**Background**

Hobby pilots build and fly their own small racing quadcopters from a first-person camera view. They buy motors, propellers, boards, camera, receiver and battery separately. They need a frame kit for 5-inch (127 mm) propellers that survives ordinary crashes. We expect to sell 500 kits a year. It is a cheap product, so cost matters.

**Goals**

- Four motors in a true X, 200 mm apart on the diagonal.
- Kit mass up to 55 g. Without propellers it fits a 185 mm square.
- Damage at one motor must not cost the owner the whole frame.
- Camera and electronics are sheltered. The shelter goes on and comes off by hand, with no more than 50 N at a time, and holds against a 40 N pull in a crash.
- Camera tilt adjustable from 15 to 50 degrees up.

**Constraints**

- Motors: up to 28 mm across, M2 screws on 12 or 16 mm circles, a 6.5 mm opening under the shaft, three wires each.
- Loads: 8 N of thrust per motor; an upward knock of 25 N at one motor in a hard landing; 16 N from the battery at full throttle.
- Boards: an all-in-one board on 25.5 mm M2 centres, up to 8 mm high with its components; also 20 mm M2 and 30.5 mm M3 stacks.
- Camera: 19 x 19 mm body up to 12 mm deep, held by one M2 screw at each side, with a 12 mm lens reaching 15 mm from the screws.
- Two 2.4 GHz receiver aerials, up to 1.5 mm thick, with 31 mm live ends held up and apart.
- Battery slung underneath on a 15 mm strap.
- Used outdoors, on grass and hard ground.
- The maker is a small shop for sheet and plastic parts. It keeps no carbon-fibre sheet, and its printers take only rigid plastics.

The designer's answer:

**What a landing asks of an arm**

The 200 mm diagonal puts each motor 100 mm from the centre, and neighbouring motors 141.4 mm apart. Propellers of 127 mm then clear each other by 14.4 mm, and their discs come within 36.5 mm of the centre. The boards, camera and hood have to live in that middle space.

The 25 N knock sizes the arms, since thrust is only 8 N. First I choose between a one-piece X and separate arms. A one-piece X needs no joints, but a single broken arm scraps it, and the brief rules that out. So I take four equal arms clamped between two small plates, each on one M3 bolt. The bolts sit on the 30.5 mm square, 21.6 mm from the centre, so they also serve that board pattern.

For material, carbon laminate would be the stiff choice, but the shop has none. I use phenolic laminate and count on about 100 MPa in bending. The lever from motor to bolt is 78.4 mm, so the knock gives 25 x 78.4 = 1,960 N mm. The shank is 7 mm wide. If it ran straight past the 3.2 mm bolt hole, only 3.8 mm would remain, and 5 mm sheet would see 1,960 / (3.8 x 25/6) = 124 MPa. I swell the arm to a 9.5 mm eye there. That leaves 6.3 mm and 75 MPa. With 4 mm sheet the same eye would reach 117 MPa, so the arms are 5 mm thick.

Stiffness is less comfortable. With a modulus of 9 GPa, full thrust bends the shank by 8 x 78.4³ / (3 x 9,000 x 73), about 2 mm. An arm 6 mm thick and 9.5 mm wide all along would bend much less, but it adds about 10 g to the kit and breaks the 55 g limit. I keep the light arm, and the bend stays open.

At the motor, four radial slots 2.3 mm wide take screws from 6 to 8 mm off the axis, so one pad takes both screw circles. The arm's tip ends 16.2 mm past the axis. That is beyond a 28 mm motor's can, so an end-on blow meets laminate before the motor. There is a small triangular window in the tip.

**One bolt, and no swing**

One bolt alone lets an arm turn. A second bolt per arm would stop it, at the price of four more bolts and nuts and another hole in a narrow root. Instead the roots lock each other. Each ends in a tongue about 5 mm square, set to one side, and the four nest as a pinwheel with 0.1 mm between neighbours. Over a lever of some 19 mm that play is about 0.3 degrees. With the battery strap off, an arm's bolt out and the others slackened, the arm still slides straight out between the plates; if a 20 mm stack is fitted, its M2 screw through that arm comes out too.

The plates are 2 mm phenolic laminate, 37.5 mm across their corners' outer edges. Each has two slots of 17 x 1.5 mm for the battery strap. The arms' flanks narrow the way between them to 15.0 mm at the slots' inner edges, so a 15 mm strap passes with no play. It pulls on the inner edges, 8 N a side, and not on the thin strips outside.

At 500 kits a year, dies for these pieces make no sense. All three shapes are routed, holes and outline in one set-up. The narrowest slot is 1.5 mm and the smallest inside corner 0.75 mm, which suits a 1.5 mm cutter.

**Twenty millimetres of post**

The top plate has four ears, each with an M2 screw standing up through it as a post. The posts lie on the 25.5 mm square turned 45 degrees, which puts them between the arms and lets the all-in-one board slide onto them. A 20 mm screw divides up well: 2 mm of plate, 1.6 mm of nut, 9.4 mm for the board and 7 mm to hold the hood. A 16 mm screw would leave 5.4 mm for a board that may need 8. The hood's underside ends 11 mm above the plate, and the motor wires come in through that gap.

**A hood that grips**

The hood must take crashes, hold 40 N and come off without tools. A thermoformed shell has no bosses for posts or sockets for aerials. A rigid printed hood would need screws or clips, and it can't stretch round anything. I want a soft hood that is simply pushed onto the threads, so it is TPU of 95 Shore A. The shop can't print that, so it is injection moulded. A mould is a lot to ask of 500 a year, and it is the main cost risk in this kit.

The four grip holes are 1.6 mm, the core size of M2, with a 2.4 mm mouth. The front and rear posts bottom in their holes and set the height. The side posts come out through the tips of two wings. I estimate at least 49 N of grip over the tolerances, and up to 48 N to work the tightest post; both need a test.

Moulding asks for draft and an open underside. Two slides form the skirt, cavity and core meet in the lens window, and the soft piece is stripped off the core. The antenna sockets and camera holes point other ways, so they are drilled afterwards in one jig.

Inside, two flat cheeks stand 19.4 mm apart at the camera's screws, which draw them in on the 19 mm body. The window is 12.3 mm wide and faces 38 degrees up. Between 15 and 50 degrees of tilt the 12 mm lens sweeps 20.4 mm of its height. A window 19.3 mm high would catch the lens above 45 degrees, by 1 mm at 50, so it is 20.8 mm high.

Each aerial runs from the hollow into a 3 mm polypropylene tube, 34 mm long, which covers its 31 mm live end. The tubes lean back 45 degrees and splay 13 degrees to each side. They push into sockets of 2.8 mm bore, and bought soft caps close their ends.

**Building it and taking it apart**

The other bought parts are M3 x 10 button-head bolts, M3 press nuts, M2 x 20 screws and M2 nuts. The press nuts go into the top plate from above, so the bolts pull their flanges down onto it. Posts and their nuts follow. The bolts then stand up through the bottom plate, and each arm drops over its own; a 0.3 mm chamfer underneath guides the tongue in. The top plate comes down, and the bolts are tightened from below with medium threadlocker. Their tips stop 0.5 mm inside the nuts. The hood, with tubes and caps fitted, is pressed on last.

**Where it stands against the brief**

- Diagonal: met, 200 mm.
- Mass: about 46 g as modelled, within the limit. The longer skirt and the carrier plate with its bolts, both called for below, could use up the 9 g left, so the kit must be weighed again with them.
- Footprint: met, 166 mm square bare and 169 with 28 mm motors, within 185.
- Thrust: met for the arm's strength, at 24 of about 100 MPa, but it bends about 2 mm. With a 28 g motor and propeller on 4 N/mm it rings near 60 Hz. For serious racing that is the frame's main weakness. Carbon sheet cut to the same outline would cure it, but the shop has none; the buyer must say whether it may be bought in.
- 25 N knock: not shown yet. At 75 of about 100 MPa the arm has a third in hand on paper, before the stress peak at the bolt hole. That peak and the plates' bending must be worked out; the clamped joint is to be tested.
- Repair after a crash: met, one arm on one bolt.
- Hood held at 40 N and worked by hand within 50 N: to be tested. The margins are thin, and nothing but grip holds it. If a new or worn hood fails, the grip holes must be resized.
- Shelter: partly missed. The camera sits inside the hood, but the board lies in the gap below it, mostly covered from above and open to wet grass at the sides. The hood's skirt must reach down to the top plate all round the board, with ways in for the motor wires and the battery lead. That takes some of the 9 g in hand and a larger mould, and the board's cooling must then be tested.
- Camera tilt: 15 to 50 degrees on nominal sizes, with 0.2 mm between the lens and the window's edge at either end. Moulding tolerances can use that up, so the window must grow to suit. The 19 mm body fits between the cheeks; its swing in the hollow is still to be checked.
- Motors: met for both screw circles and the shaft opening; the wires pass under the hood.
- Boards: 25.5 mm met, with 9.4 mm of height for the 8 needed; 20 mm holes provided, with 11 mm under the hood, but the buyer has yet to give that stack's height. A 30.5 mm stack needs longer bolts and the posts taken out, so it flies without the hood: partly missed. As the camera has no other mount, the kit needs a carrier plate that sits on the longer bolts above the stack and holds the posts; its mass and the shelter at the stack's sides have to be worked out.
- Aerials: met, 1.5 mm in a 2 mm bore and 31 mm in a 34 mm tube.
- Battery: 16 N is small for the plates: 8 N midway between arms gives 8 x 15/4 = 30 N mm, or 9 MPa in a strip 5 mm wide. The slots must move outwards to give the strap play; its close fit is then to be tested.
- Outdoor use: not shown; the routed edges need sealing against water, and the black screws and nuts plating against rust.
- Cost: not costed; mould and pieces must be quoted before release.

The model that follows still has the short skirt, the tight lens window and strap slots, and no carrier plate. I won't release it until all are put right: the skirt and the window change the mould, and without the plate a 30.5 mm stack has no camera.

design.py (build123d, millimetres) builds the pieces and their assembly, and ends with product, the parts list, where each made piece names the folder of its shop programs. Its other words: bodies: what moves as one, the first standing still; joins: how the copies of a body hold; joints: a tree, each at 0 in the pose drawn; holds_by: the pair that keeps a setting, or hand, or load; stops: copies that meet at the end of a range; order: each copy with the way it comes from, and how far; show: about six seconds of the product at work; comes_out: pulls right out; carries: the load of its use; yearly: how many are made in a year; spec: the ratings, loads, sizes and flows of such a product.

FILE: design.py
"""CPRO-200: a 200 mm true-X frame kit for a 5-inch FPV quadcopter. The nose points to -y."""
import math

from build123d import *


# Layout
laminate = "phenolic laminate"
canopy_rubber = "TPU"
tube_plastic = "PP"
cap_rubber = "TPE"
wheelbase = 200
arm_thick = 5
plate_thick = 2
bolt_pattern = 30.5  # standard 30.5 x 30.5 M3 pattern; a stack on it needs longer bolts, and the posts taken out
mini_pattern = 20  # standard 20 x 20 M2 stack
post_pattern = 25.5  # standard 25.5 x 25.5 M2 all-in-one board, turned 45 degrees
m3_hole = 3.2
m2_hole = 2.2
lead_in = 0.3  # on the side that a screw or tube enters
arm_angles = (225, 315, 45, 135)  # front left, front right, rear right, rear left
post_angles = (270, 0, 90, 180)  # front, right, rear, left
motor_thrust = 8  # newtons, a 2204 motor on four cells and a 5-inch propeller
arm_knock = 25  # newtons at one motor, in a hard landing
motor_radius = wheelbase / 2
bolt_radius = bolt_pattern / math.sqrt(2)
mini_radius = mini_pattern / math.sqrt(2)
post_radius = post_pattern / math.sqrt(2)

# Arm
shank_width = 7
eye_width = 9.5  # round the bolt, where the moment is greatest: gives back the section that the hole takes
root_tongue = 5  # the four square tongues nest as a pinwheel: no arm can swing on its bolt, yet each comes out alone
root_taper_end = 13
root_play = 0.1  # between neighbouring tongues; the bolt holes let each arm float 0.1 more
root_corner = 1.3
shaft_hole = 6.5  # clears the motor's shaft and clip
motor_circles = (12, 16)  # standard M2 motor bases, 12 and 16 mm between opposite screws
slot_width = 2.3
lobe_radius = 3
waist_radius = 9
neck_radius = 7
neck_angle = 50
tip_angle = 38
tip_radius = 2.5
window_start = 8.6  # from the motor axis
window_length = 6.3
window_base = 9.8
window_corner = 0.8

# Centre plates
corner_radius = 3.5
plate_waist = 32
ear_radius = 2.3
ear_flare = 15  # degrees a side
ear_blend = 2
strap_slot = (17, 1.5)  # for a 15 mm battery strap
strap_offset = 13.2

# Fasteners
bolt_d, bolt_length, bolt_head_d, bolt_head = 3, 10, 5.7, 1.65  # ISO 7380 class 10.9, head
press_nut_d, press_nut_high = 6, 1.5  # flanged M3 press nut for laminate, threaded right through
press_shank_d, press_shank = 4.2, 1.9  # its 4.5 knurl bites into a sharp-edged seat, and is drawn at the seat's size
post_d, post_length, post_head_d, post_head = 2, 20, 4, 1.6  # ISO 7045 class 8.8
nut_flats, nut_high = 4, 1.6  # ISO 4032

# Levels above the floor
bottom_z = bolt_head
arm_z = bottom_z + plate_thick
top_z = arm_z + arm_thick
deck_z = top_z + plate_thick
post_reach = 7  # how far the posts stand above the canopy's underside
canopy_z = top_z + post_length - post_reach

# Canopy, from its underside. A row is a level section, drawn inside an octagon:
# z, front y, nose half width, shoulder y, half width, hip y, tail half width, rear y
skin_rows = [
    (0, -21.6, 3, -4.5, 12.6, 10.3, 3.5, 16.4),
    (6, -21.6, 4.3, -7.7, 12.7, 11, 6.5, 15.3),
    (11.5, -20.2, 5.9, -9.9, 12.6, 11.8, 9, 14.6),
    (16.5, -17.2, 6.2, -8.5, 12, 11.2, 8.3, 14.4),
    (21.5, -14.1, 5.8, -7, 11.4, 7.8, 6, 14.2),
    (24.2, -12, 5, -5.4, 10.7, 4.5, 3.3, 14.1),
    (26.1, -9.9, 4, -3.6, 8.3, 4, 1.8, 14),
    (27.7, -7, 2.7, -1.5, 5.3, 4.6, 1.1, 13.9),
    (29.4, -0.7, 1.5, 2.8, 3.1, 7.6, 0.8, 13.8),
    (31.1, 6, 0.9, 8.2, 1.6, 11, 0.5, 13.7),
    (32.6, 12, 0.3, 12.5, 0.5, 13.2, 0.3, 13.6),
]
room_rows = [  # square at the camera's corners; leaves a wall of 0.85 to 3, a solid chin and a solid fin
    (-1, -15.9, 4.7, -3.6, 11.2, 9.5, 2.5, 15.1),
    (6, -15.7, 6.5, -7.4, 11.5, 10.4, 5.8, 13.9),
    (11.5, -15.5, 7.4, -9.7, 11.4, 11.2, 8.4, 13),
    (16.5, -15, 6, -8.2, 10.9, 10.7, 7.8, 12.7),
    (21.5, -12.5, 5, -6.6, 10.3, 7.2, 5.4, 12.4),
    (23.6, -10.8, 4.3, -5.3, 9.9, 4.3, 3, 12),
    (25.1, -9, 3.3, -3.7, 7.6, 3.2, 1.6, 11),
    (26.5, -5.8, 1.6, -2.2, 3.6, 2.6, 0.8, 8),
]
round_pull = 6  # how far a section is drawn into the corners of its octagon
nose_pull = 12  # further at the two corners of the flat nose
facet_front, facet_level, facet_radius = -20.6, 2, 45  # the shallow dome that flattens the chin
draft, cheek_draft = 1, 0.6  # degrees
rim_high, rim_corner = 1.5, 1.8  # the rim's corners are centred on the posts
rim_side = post_pattern + 2 * rim_corner
wing_high, wing_top_side = 13, 17
wing_pocket = [(0, 11.4, 15.8, 12), (7.5, 11.6, 12.6, 3)]  # z, inner x, outer x, length: cores each wing out from below
boss_d, boss_high = 5, 9  # the rear post bottoms in this, and the front one in the chin
grip_hole, grip_mouth = 1.6, 2.4  # the M2 core size: the soft canopy grips the 6g thread of all four posts
lens_width, lens_high = 12.3, 20.8
lens_brow, lens_sill = 5.5, 6  # corner radii
lens_centre, lens_tilt = (0, -12.9, 20.3), 38
lens_depth = 6  # of the cut, to each side of its centre
# Standard micro FPV camera: a 19 x 19 body up to 12 deep, and a 12 mm lens that reaches 15 from its screws.
# The window clears that lens from 15 to 50 degrees, and its soft rim gives to a 14 mm M12 lens by 0.85 a side.
camera_width, camera_play = 19, 0.4  # its screws draw the soft cheeks in
camera_pivot = (-1, 12.5)  # y and z of the two M2 screws that clamp it, 15 to 50 degrees up

# Antennas
tube_d, tube_bore, tube_length = 3, 2, 34
tube_foot = (6.4, 14.4, 12.7)  # in the canopy
tube_lean, tube_splay = 45, 13
socket_d, socket_depth, socket_root = 5.6, 6, 5
socket_bore = 2.8  # the soft socket stretches over its tube
cap_d, cap_length, cap_depth = 4, 14, 12.7
cap_grip = 0.2  # the soft cap stretches over its tube

FROM_BASE = (Align.CENTER, Align.CENTER, Align.MIN)
FROM_TOP = (Align.CENTER, Align.CENTER, Align.MAX)


def polar(radius, angle):
    return Vector(radius, 0).rotate(Axis.Z, angle)


def corner_at(sketch, point):
    return sketch.vertices().sort_by_distance(Vector(point))[0]


def lead_in_holes(d):
    """Through holes at the current locations, entered from below."""
    with Locations(Rot(180, 0, 0)):
        CounterSinkHole(d / 2, d / 2 + lead_in, counter_sink_angle=90)


def arm_outline():
    """The frame's centre at the origin, motor axis on +x, tongue on the -y side."""
    half = shank_width / 2
    lobe = polar(motor_circles[1] / 2, 45)
    inner, outer = Vector(motor_radius - lobe.X, lobe.Y), Vector(motor_radius + lobe.X, lobe.Y)
    waist = Vector(motor_radius, lobe.Y + math.sqrt((waist_radius + lobe_radius) ** 2 - lobe.X**2))
    on_neck, on_flank = inner + polar(lobe_radius, 90 + neck_angle), outer + polar(lobe_radius, 90 - tip_angle)
    waist_in, waist_out = (c + (waist - c).normalized() * lobe_radius for c in (inner, outer))
    neck = (on_neck.X - (on_neck.Y - half) / math.tan(math.radians(neck_angle)), half)
    tip = (on_flank.X + on_flank.Y / math.tan(math.radians(tip_angle)), 0)
    taper = (root_taper_end, half)
    eye_in, eye_out = ((bolt_radius + way * math.sqrt((eye_width / 2) ** 2 - half**2), half) for way in (-1, 1))
    gap = root_play / 2
    step, side = root_tongue + gap, root_tongue - gap
    root = [(step, side), (step, -gap), (gap, -gap), (gap, -side), (step, -side)]
    with BuildSketch() as outline:
        with BuildLine():
            Line(taper, eye_in)
            RadiusArc(eye_in, eye_out, eye_width / 2)
            Polyline(eye_out, neck, on_neck)
            RadiusArc(on_neck, waist_in, lobe_radius)
            RadiusArc(waist_in, waist_out, -waist_radius)
            RadiusArc(waist_out, on_flank, lobe_radius)
            Line(on_flank, tip)
            mirror(about=Plane.XZ)
            Polyline(taper, *root, (root_taper_end, -half))
        make_face()
        fillet([corner_at(outline, point) for point in root], root_corner)
        for (x, y), radius in ((taper, neck_radius), (eye_in, neck_radius), (eye_out, neck_radius), (neck, neck_radius), (tip, tip_radius)):
            fillet([corner_at(outline, (x, v)) for v in {y, -y}], radius)
    return outline.sketch


def motor_slots():
    with BuildSketch() as slots:
        with Locations((motor_radius, 0)), PolarLocations(sum(motor_circles) / 4, 4, start_angle=45):
            SlotCenterToCenter((motor_circles[1] - motor_circles[0]) / 2, slot_width)
    return slots.sketch


def tip_window():
    x = motor_radius + window_start
    with BuildSketch() as window:
        Polygon((x, -window_base / 2), (x + window_length, 0), (x, window_base / 2), align=None)
        fillet(window.vertices(), window_corner)
    return window.sketch


def make_arm():
    """Underside at z = 0; the inside corners suit a 1.5 mm cutter."""
    with BuildPart() as arm:
        extrude(arm_outline(), arm_thick, dir=(0, 0, 1))
        chamfer(arm.edges().group_by(Axis.Z)[0], lead_in)  # guides the tongue down between its neighbours
        extrude(motor_slots(), arm_thick, mode=Mode.SUBTRACT)
        extrude(tip_window(), arm_thick, mode=Mode.SUBTRACT)
        with Locations((motor_radius, 0)):
            Hole(shaft_hole / 2)
        with Locations((bolt_radius, 0)):
            lead_in_holes(m3_hole)
        with Locations((mini_radius, 0)):
            lead_in_holes(m2_hole)
    return arm.part


def plate_outline(ears=False):
    """Four round corners over the arms, joined by hollow sides."""
    c, waist = bolt_pattern / 2, plate_waist / 2
    side_radius = (c**2 + (waist - c) ** 2 - corner_radius**2) / (2 * (corner_radius - waist + c))
    corner = Vector(c, c)
    touch = corner + (Vector(waist + side_radius, 0) - corner).normalized() * corner_radius
    with BuildSketch() as outline:
        with BuildLine():
            with BuildLine(mode=Mode.PRIVATE) as quarter:
                ThreePointArc((touch.X, -touch.Y), (waist, 0), touch)
                ThreePointArc(touch, corner + polar(corner_radius, 45), (touch.Y, touch.X))
            add([quarter.line.rotate(Axis.Z, angle) for angle in post_angles])
        make_face()
        if ears:
            on_flank = Vector(post_radius, 0) + polar(ear_radius, 90 - ear_flare)
            root = on_flank + polar(2 * ear_radius, 180 - ear_flare)
            with BuildSketch(mode=Mode.PRIVATE) as ear:
                with BuildLine():
                    Polyline(on_flank, root, (root.X, -root.Y), (on_flank.X, -on_flank.Y))
                    RadiusArc(on_flank, (on_flank.X, -on_flank.Y), ear_radius)
                make_face()
            with PolarLocations(0, 4):
                add(ear.sketch)
            roots = [Vector(waist, side * root.Y).rotate(Axis.Z, angle) for angle in post_angles for side in (1, -1)]
            fillet([corner_at(outline, root) for root in roots], ear_blend)
    return outline.sketch


def strap_slots():
    with BuildSketch() as slots:
        with GridLocations(0, 2 * strap_offset, 1, 2):
            SlotOverall(*strap_slot)
    return slots.sketch


def make_bottom_plate():
    with BuildPart() as plate:
        extrude(plate_outline(), plate_thick)
        extrude(strap_slots(), plate_thick, mode=Mode.SUBTRACT)
        with GridLocations(bolt_pattern, bolt_pattern, 2, 2):
            lead_in_holes(m3_hole)
        with GridLocations(mini_pattern, mini_pattern, 2, 2):
            lead_in_holes(m2_hole)
    return plate.part


def make_top_plate():
    with BuildPart() as plate:
        extrude(plate_outline(ears=True), plate_thick)
        extrude(strap_slots(), plate_thick, mode=Mode.SUBTRACT)
        with GridLocations(bolt_pattern, bolt_pattern, 2, 2):
            Hole(press_shank_d / 2)
        with GridLocations(mini_pattern, mini_pattern, 2, 2):
            lead_in_holes(m2_hole)
        with PolarLocations(post_radius, 4):
            lead_in_holes(m2_hole)
    return plate.part


def section(z, front, nose, shoulder, half, hip, tail, rear):
    """A smooth level outline that touches the middle of each side of its octagon."""
    right = [Vector(nose, front, z), Vector(half, shoulder, z), Vector(half, hip, z), Vector(tail, rear, z)]
    corners = right + [Vector(-p.X, p.Y, z) for p in reversed(right)]
    points = []
    for k in range(4, 12):
        a, b, c = (corners[(k + i) % 8] for i in (-1, 0, 1))
        pull = nose_pull if b.Y == front else round_pull
        points += [(a + b) / 2, (a + b * pull + c) / (pull + 2)]
    return Face(Wire([Edge.make_spline(points, periodic=True, parameters=list(range(len(points) + 1)))]))


def sections(rows, count):
    """Sections at even steps, on curves that pass through the rows and never overshoot them."""
    steps = [math.hypot(b[0] - a[0], b[1] - a[1], b[4] - a[4]) for a, b in zip(rows, rows[1:])]
    rates = [[(v - u) / h for u, v in zip(a, b)] for a, b, h in zip(rows, rows[1:], steps)]
    slopes = [rates[0], *([2 * p * q / (p + q) if p * q > 0 else 0 for p, q in zip(a, b)] for a, b in zip(rates, rates[1:])), rates[-1]]
    faces = []
    for i in range(count):
        s, k = i * sum(steps) / (count - 1), 0
        while k < len(steps) - 1 and s > steps[k]:
            s, k = s - steps[k], k + 1
        t, h = s / steps[k], steps[k]
        faces.append(section(*((1 + 2 * t) * (1 - t) ** 2 * a + t * (1 - t) ** 2 * h * p + t * t * (3 - 2 * t) * b + t * t * (t - 1) * h * q
                               for a, b, p, q in zip(rows[k], rows[k + 1], slopes[k], slopes[k + 1]))))
    return faces


def antenna_plane(side):
    """Origin at the foot of the right (1) or left (-1) tube in the canopy, z along the tube."""
    x, y, z = tube_foot
    way = Vector(0, 0, 1).rotate(Axis.Y, side * tube_splay).rotate(Axis.X, -tube_lean)
    return Plane((side * x, y, z), z_dir=way)


def drafted(width, high, angle=draft):
    """A width, less the draft on both sides over a height."""
    return width - 2 * high * math.tan(math.radians(angle))


def canopy_outside():
    """The solid hood with its fin, on a square rim that is turned 45 degrees."""
    with BuildPart() as outside:
        # hood and fin, with the facet on the chin
        loft(sections(skin_rows, 25))
        with Locations((0, facet_front + facet_radius, facet_level)):
            Sphere(facet_radius, mode=Mode.INTERSECT)
        # rim and wings
        for z, side in ((0, rim_side), (rim_high, rim_side), (wing_high, wing_top_side)):
            with BuildSketch(Plane.XY.offset(z)):
                RectangleRounded(side, side, rim_corner, rotation=45)
        loft(ruled=True)
        # boss for the rear post
        with BuildSketch(), Locations((0, post_radius - boss_d / 2)):
            SlotCenterToCenter(boss_d, boss_d, rotation=90)
        extrude(amount=boss_high, taper=draft)
        # antenna sockets
        with Locations(*(antenna_plane(side).offset(-socket_root) for side in (1, -1))):
            Cone(socket_d / 2, drafted(socket_d, socket_root + socket_depth) / 2, socket_root + socket_depth, align=FROM_BASE)
    return outside.part


def canopy_room():
    """The hollow, between two flat cheeks that guide the camera up from the open underside."""
    with BuildPart() as room:
        loft(sections(room_rows, 16))
        with BuildSketch(Plane.XZ), Locations((0, camera_pivot[1])):
            Trapezoid(drafted(camera_width + camera_play, -camera_width, cheek_draft), 2 * camera_width, 90 - cheek_draft)
        extrude(amount=2 * post_radius, both=True, mode=Mode.INTERSECT)
    return room.part


def wing_pockets():
    with BuildPart() as pockets:
        for z, inner, outer, length in wing_pocket:
            with BuildSketch(Plane.XY.offset(z)) as level, Locations(((inner + outer) / 2, 0)):
                Trapezoid(length, outer - inner, 45, rotation=-90)
                fillet(level.vertices(), lead_in)
        loft(ruled=True)
        mirror(about=Plane.YZ)
    return pockets.part


def lens_plane():
    """z looks out of the window."""
    return Plane(lens_centre, x_dir=(1, 0, 0), z_dir=Vector(0, -1, 0).rotate(Axis.X, -lens_tilt))


def lens_window():
    with BuildSketch(lens_plane()) as window:
        Rectangle(lens_width, lens_high)
        fillet(window.vertices().group_by(Axis.Y)[-1], lens_brow)
        fillet(window.vertices().group_by(Axis.Y)[0], lens_sill)
    return window.sketch


def post_holes():
    """From the underside up to the posts' tips: blind at front and rear, through the wings at the sides."""
    with BuildPart() as holes:
        with PolarLocations(post_radius, 4):
            Cylinder(grip_hole / 2, post_reach, align=FROM_BASE)
            Cone(grip_mouth / 2, grip_hole / 2, (grip_mouth - grip_hole) / 2, align=FROM_BASE)
    return holes.part


def tube_seat():
    """The bore of a socket with its floor at z = 0, its lead-in, and the aerial's way in from the hollow."""
    bore, way = socket_bore / 2, tube_bore / 2
    with BuildPart() as seat:
        with BuildSketch(Plane.XZ):
            Polygon((0, -socket_root), (way, -socket_root), (way, 0), (bore, 0), (bore, socket_depth - lead_in),
                    (bore + lead_in, socket_depth), (0, socket_depth), align=None)
        revolve(axis=Axis.Z)
    return seat.part


def camera_holes():
    with BuildPart() as holes:
        with Locations(Plane((0, *camera_pivot), z_dir=(1, 0, 0))):
            Cylinder(m2_hole / 2, 2 * camera_width)
    return holes.part


def make_canopy():
    """A soft hollow hood, open below, that is pushed onto the four posts."""
    with BuildPart() as canopy:
        add(canopy_outside())
        add(canopy_room(), mode=Mode.SUBTRACT)
        add(wing_pockets(), mode=Mode.SUBTRACT)
        extrude(lens_window(), lens_depth, both=True, mode=Mode.SUBTRACT)
        add(post_holes(), mode=Mode.SUBTRACT)
        add(camera_holes(), mode=Mode.SUBTRACT)
        with Locations(*(antenna_plane(side) for side in (1, -1))):
            add(tube_seat(), mode=Mode.SUBTRACT)
    return canopy.part


def make_antenna_tube():
    with BuildPart() as tube:
        with BuildSketch():
            Circle(tube_d / 2)
            Circle(tube_bore / 2, mode=Mode.SUBTRACT)
        extrude(amount=tube_length)
    return tube.part


def make_tube_cap():
    """Mouth at z = 0."""
    with BuildPart() as cap:
        Cylinder(cap_d / 2, cap_length - cap_d / 2, align=FROM_BASE)
        with Locations((0, 0, cap_length - cap_d / 2)):
            Sphere(cap_d / 2, arc_size1=0, align=FROM_BASE)
        Cylinder((tube_d - cap_grip) / 2, cap_depth, align=FROM_BASE, mode=Mode.SUBTRACT)
        fillet(cap.edges().group_by(Axis.Z)[0], 0.2)
    return cap.part


def make_arm_bolt():
    with BuildPart() as bolt:
        with BuildSketch(Plane.XZ):
            with BuildLine():
                Polyline((1.15, bolt_head), (0, bolt_head), (0, -bolt_length), (bolt_d / 2 - 0.35, -bolt_length), (bolt_d / 2, 0.35 - bolt_length),
                         (bolt_d / 2, 0), (bolt_head_d / 2, 0), (bolt_head_d / 2, 0.25))
                RadiusArc((bolt_head_d / 2, 0.25), (1.15, bolt_head), -3)
            make_face()
        revolve(axis=Axis.Z)
        with BuildSketch(Plane.XY.offset(bolt_head)):
            RegularPolygon(0.99, 6, major_radius=False)
        extrude(amount=-1.1, mode=Mode.SUBTRACT)
    return bolt.part


def make_press_nut():
    with BuildPart() as nut:
        Cylinder(press_nut_d / 2, press_nut_high, align=FROM_BASE)
        fillet(nut.edges().group_by(Axis.Z)[-1], 0.4)
        Cylinder(press_shank_d / 2, press_shank, align=FROM_TOP)
        with Locations((0, 0, press_nut_high)):
            CounterSinkHole(bolt_d / 2, bolt_d / 2 + lead_in, counter_sink_angle=90)
        with Locations((0, 0, -press_shank)):  # finds the bolt's tip
            lead_in_holes(bolt_d)
    return nut.part


def make_post():
    with BuildPart() as post:
        Cylinder(post_head_d / 2, post_head, align=FROM_BASE)
        fillet(post.edges().group_by(Axis.Z)[-1], 0.85)
        Cylinder(post_d / 2, post_length, align=FROM_TOP)
        chamfer(post.edges().group_by(Axis.Z)[0], 0.24)
        with BuildSketch(Plane.XY.offset(post_head)):
            Rectangle(2, 0.5)
            Rectangle(0.5, 2)
        extrude(amount=-0.9, mode=Mode.SUBTRACT)
    return post.part


def make_foot_nut():
    with BuildPart() as nut:
        Cylinder(nut_flats / math.sqrt(3) + 0.05, nut_high, align=FROM_BASE)
        chamfer(nut.edges().filter_by(GeomType.CIRCLE), 0.3)
        with BuildSketch():
            RegularPolygon(nut_flats / 2, 6, major_radius=False)
        extrude(amount=nut_high, mode=Mode.INTERSECT)
        Hole(post_d / 2)
    return nut.part


canopy_place = Location((0, 0, canopy_z))
tube_places = [canopy_place * antenna_plane(side).location for side in (-1, 1)]
tube_ways = [list(antenna_plane(side).z_dir) for side in (-1, 1)]

if __name__ == "__main__":
    arm, bolt, press_nut, post, foot_nut = make_arm(), make_arm_bolt(), make_press_nut(), make_post(), make_foot_nut()
    tube, cap = make_antenna_tube(), make_tube_cap()
    assembly = Compound(children=[
        Location((0, 0, bottom_z)) * make_bottom_plate(),  # Bottom plate-1
        *[Location((0, 0, arm_z), (0, 0, a)) * arm for a in arm_angles],  # Arm
        Location((0, 0, top_z)) * make_top_plate(),  # Top plate-1
        *[Rot(0, 0, a) * Location((bolt_radius, 0, deck_z)) * press_nut for a in arm_angles],  # Press nut
        *[Rot(0, 0, a) * Location((bolt_radius, 0, bottom_z), (180, 0, 0)) * bolt for a in arm_angles],  # Arm bolt
        *[Rot(0, 0, a) * Location((post_radius, 0, top_z), (180, 0, 0)) * post for a in post_angles],  # Post
        *[Location(polar(post_radius, a) + Vector(0, 0, deck_z)) * foot_nut for a in post_angles],  # Foot nut
        canopy_place * make_canopy(),  # Canopy-1
        *[place * tube for place in tube_places],  # Antenna tube
        *[place * Location((0, 0, tube_length - cap_depth)) * cap for place in tube_places],  # Tube cap
    ])


def four(name):
    return [f"{name}-{k}" for k in (1, 2, 3, 4)]


# The kit is sold bare. Motors, boards, camera and battery are the builder's, so it has no drives, supply rails or cables;
# what moves is pushed by hand and stays by its grip: the canopy on its four posts, and each cap on its tube.
product = {
    "name": "CPRO-200 5-inch FPV quadcopter frame",
    "yearly": 500,
    "pieces": {
        "Arm": {"folder": "arm", "material": laminate, "finish": "#3c3c44 plastic"},
        "Bottom plate": {"folder": "bottom_plate", "material": laminate, "finish": "#3c3c44 plastic"},
        "Top plate": {"folder": "top_plate", "material": laminate, "finish": "#3c3c44 plastic"},
        "Canopy": {"folder": "canopy", "material": canopy_rubber, "finish": "#303038 plastic"},
        "Antenna tube": {"folder": "antenna_tube", "material": tube_plastic, "finish": "black plastic"},
        "Tube cap": {"bought": "vinyl end cap for 3 mm tube, 14 long", "material": cap_rubber, "finish": "#f03c32 plastic", "grams": 0.1},
        "Arm bolt": {"bought": "ISO7380 M3x10", "finish": "blackened steel"},
        "Press nut": {"bought": "knurled press nut M3 for 2 mm laminate", "material": "steel", "finish": "zinc steel", "grams": 0.35,
                      "threads": [{"male": False, "d": bolt_d, "pitch": 0.5, "from": [0, 0, press_nut_high], "to": [0, 0, -press_shank]}]},
        "Post": {"bought": "ISO7045 M2x20", "finish": "blackened steel"},
        "Foot nut": {"bought": "ISO4032 M2", "finish": "blackened steel"},
    },
    "bodies": {
        "frame": ["Bottom plate-1", "Top plate-1", *four("Arm"), *four("Arm bolt"), *four("Press nut"), *four("Post"), *four("Foot nut")],
        "canopy": ["Canopy-1", "Antenna tube-1", "Antenna tube-2"],
        "left cap": ["Tube cap-1"],
        "right cap": ["Tube cap-2"],
    },
    "joins": [
        *[[nut, "Top plate-1", "press"] for nut in four("Press nut")],
        *[[f"Antenna tube-{k}", "Canopy-1", "press"] for k in (1, 2)],
        # medium threadlocker, which a driver undoes
        *[[screw, nut, "glue"] for screw, nut in zip(four("Arm bolt") + four("Post"), four("Press nut") + four("Foot nut"))],
    ],
    "joints": [
        {"name": "canopy", "type": "slide", "on": "frame", "moves": "canopy", "at": [0, 0, canopy_z], "axis": [0, 0, 1],
         "range": [0, 30], "comes_out": True, "holds_by": ["Canopy-1", "Post-1"]},  # it grips the other three posts alike
        *[{"name": name, "type": "slide", "on": "canopy", "moves": name, "at": list(place.position), "axis": way,
           "range": [0, 20], "comes_out": True, "holds_by": [f"Tube cap-{k}", f"Antenna tube-{k}"]}
          for k, name, place, way in zip((1, 2), ("left cap", "right cap"), tube_places, tube_ways)],
    ],
    "stops": [
        {"joint": "canopy", "at": 0, "between": ["Canopy-1", "Post-1"]},
        {"joint": "canopy", "at": 0, "between": ["Canopy-1", "Post-3"]},
        {"joint": "left cap", "at": 0, "between": ["Tube cap-1", "Antenna tube-1"]},
        {"joint": "right cap", "at": 0, "between": ["Tube cap-2", "Antenna tube-2"]},
    ],
    "order": [
        {"group": "deck", "steps": [
            {"put": ["Top plate-1"]},
            {"put": four("Press nut"), "from": [0, 0, 1], "travel": 10},
            {"put": four("Post"), "from": [0, 0, -1], "travel": 25},
            {"put": four("Foot nut"), "from": [0, 0, 1], "travel": 25},
        ]},
        {"group": "hood", "steps": [
            {"put": ["Canopy-1"]},
            *[{"put": [f"Antenna tube-{k}"], "from": way, "travel": 15} for k, way in zip((1, 2), tube_ways)],
            *[{"put": [f"Tube cap-{k}"], "from": way, "travel": 20} for k, way in zip((1, 2), tube_ways)],
        ]},
        {"put": ["Bottom plate-1"]},
        # the bolts stand in the plate as pilots, and each arm drops over its own
        {"put": four("Arm bolt"), "from": [0, 0, -1], "travel": 15},
        *[{"put": [arm], "from": [0, 0, 1], "travel": 15} for arm in four("Arm")],
        # the deck's nuts settle on their tips, and the bolts are turned home from below
        {"put": ["@deck"], "from": [0, 0, 1], "travel": 20},
        {"put": ["@hood"], "from": [0, 0, 1], "travel": 20},
    ],
    "show": [
        {"move": {"canopy": 30}, "seconds": 1.5},
        {"move": {"left cap": 20, "right cap": 20}, "seconds": 1.2},
        {"move": {"left cap": 0, "right cap": 0}, "seconds": 1.2},
        {"move": {"canopy": 0}, "seconds": 2},
    ],
    "carries": [{"on": ["Bottom plate-1"], "newtons": 16}, {"on": ["Top plate-1"], "newtons": 3}],  # battery and boards, at full throttle
    "spec": {
        "grams": 45.7,
        "size": [165, 165, None],
        "mates": [["Top plate-1", f"holes {mini_pattern}"], ["Top plate-1", f"holes {bolt_pattern}"], ["Top plate-1", f"holes {post_pattern}"],
                  *[["Arm-1", f"PCD {circle}"] for circle in motor_circles]],
        "loads": [
            *[{"on": arm, "newtons": motor_thrust, "way": [0, 0, 1], "at": list(polar(motor_radius, angle) + Vector(0, 0, top_z))}
              for arm, angle in zip(four("Arm"), arm_angles)],
            {"on": "Arm-1", "newtons": arm_knock, "way": [0, 0, 1], "at": list(polar(motor_radius, arm_angles[0]) + Vector(0, 0, arm_z))},
            {"on": "Canopy-1", "newtons": 50, "way": [0, 0, -1]},  # a thumb that presses it home
            {"on": "Canopy-1", "newtons": 40, "way": [0, 0, 1]},  # itself and a camera, stopped at 250 times gravity in a crash
        ],
    },
}
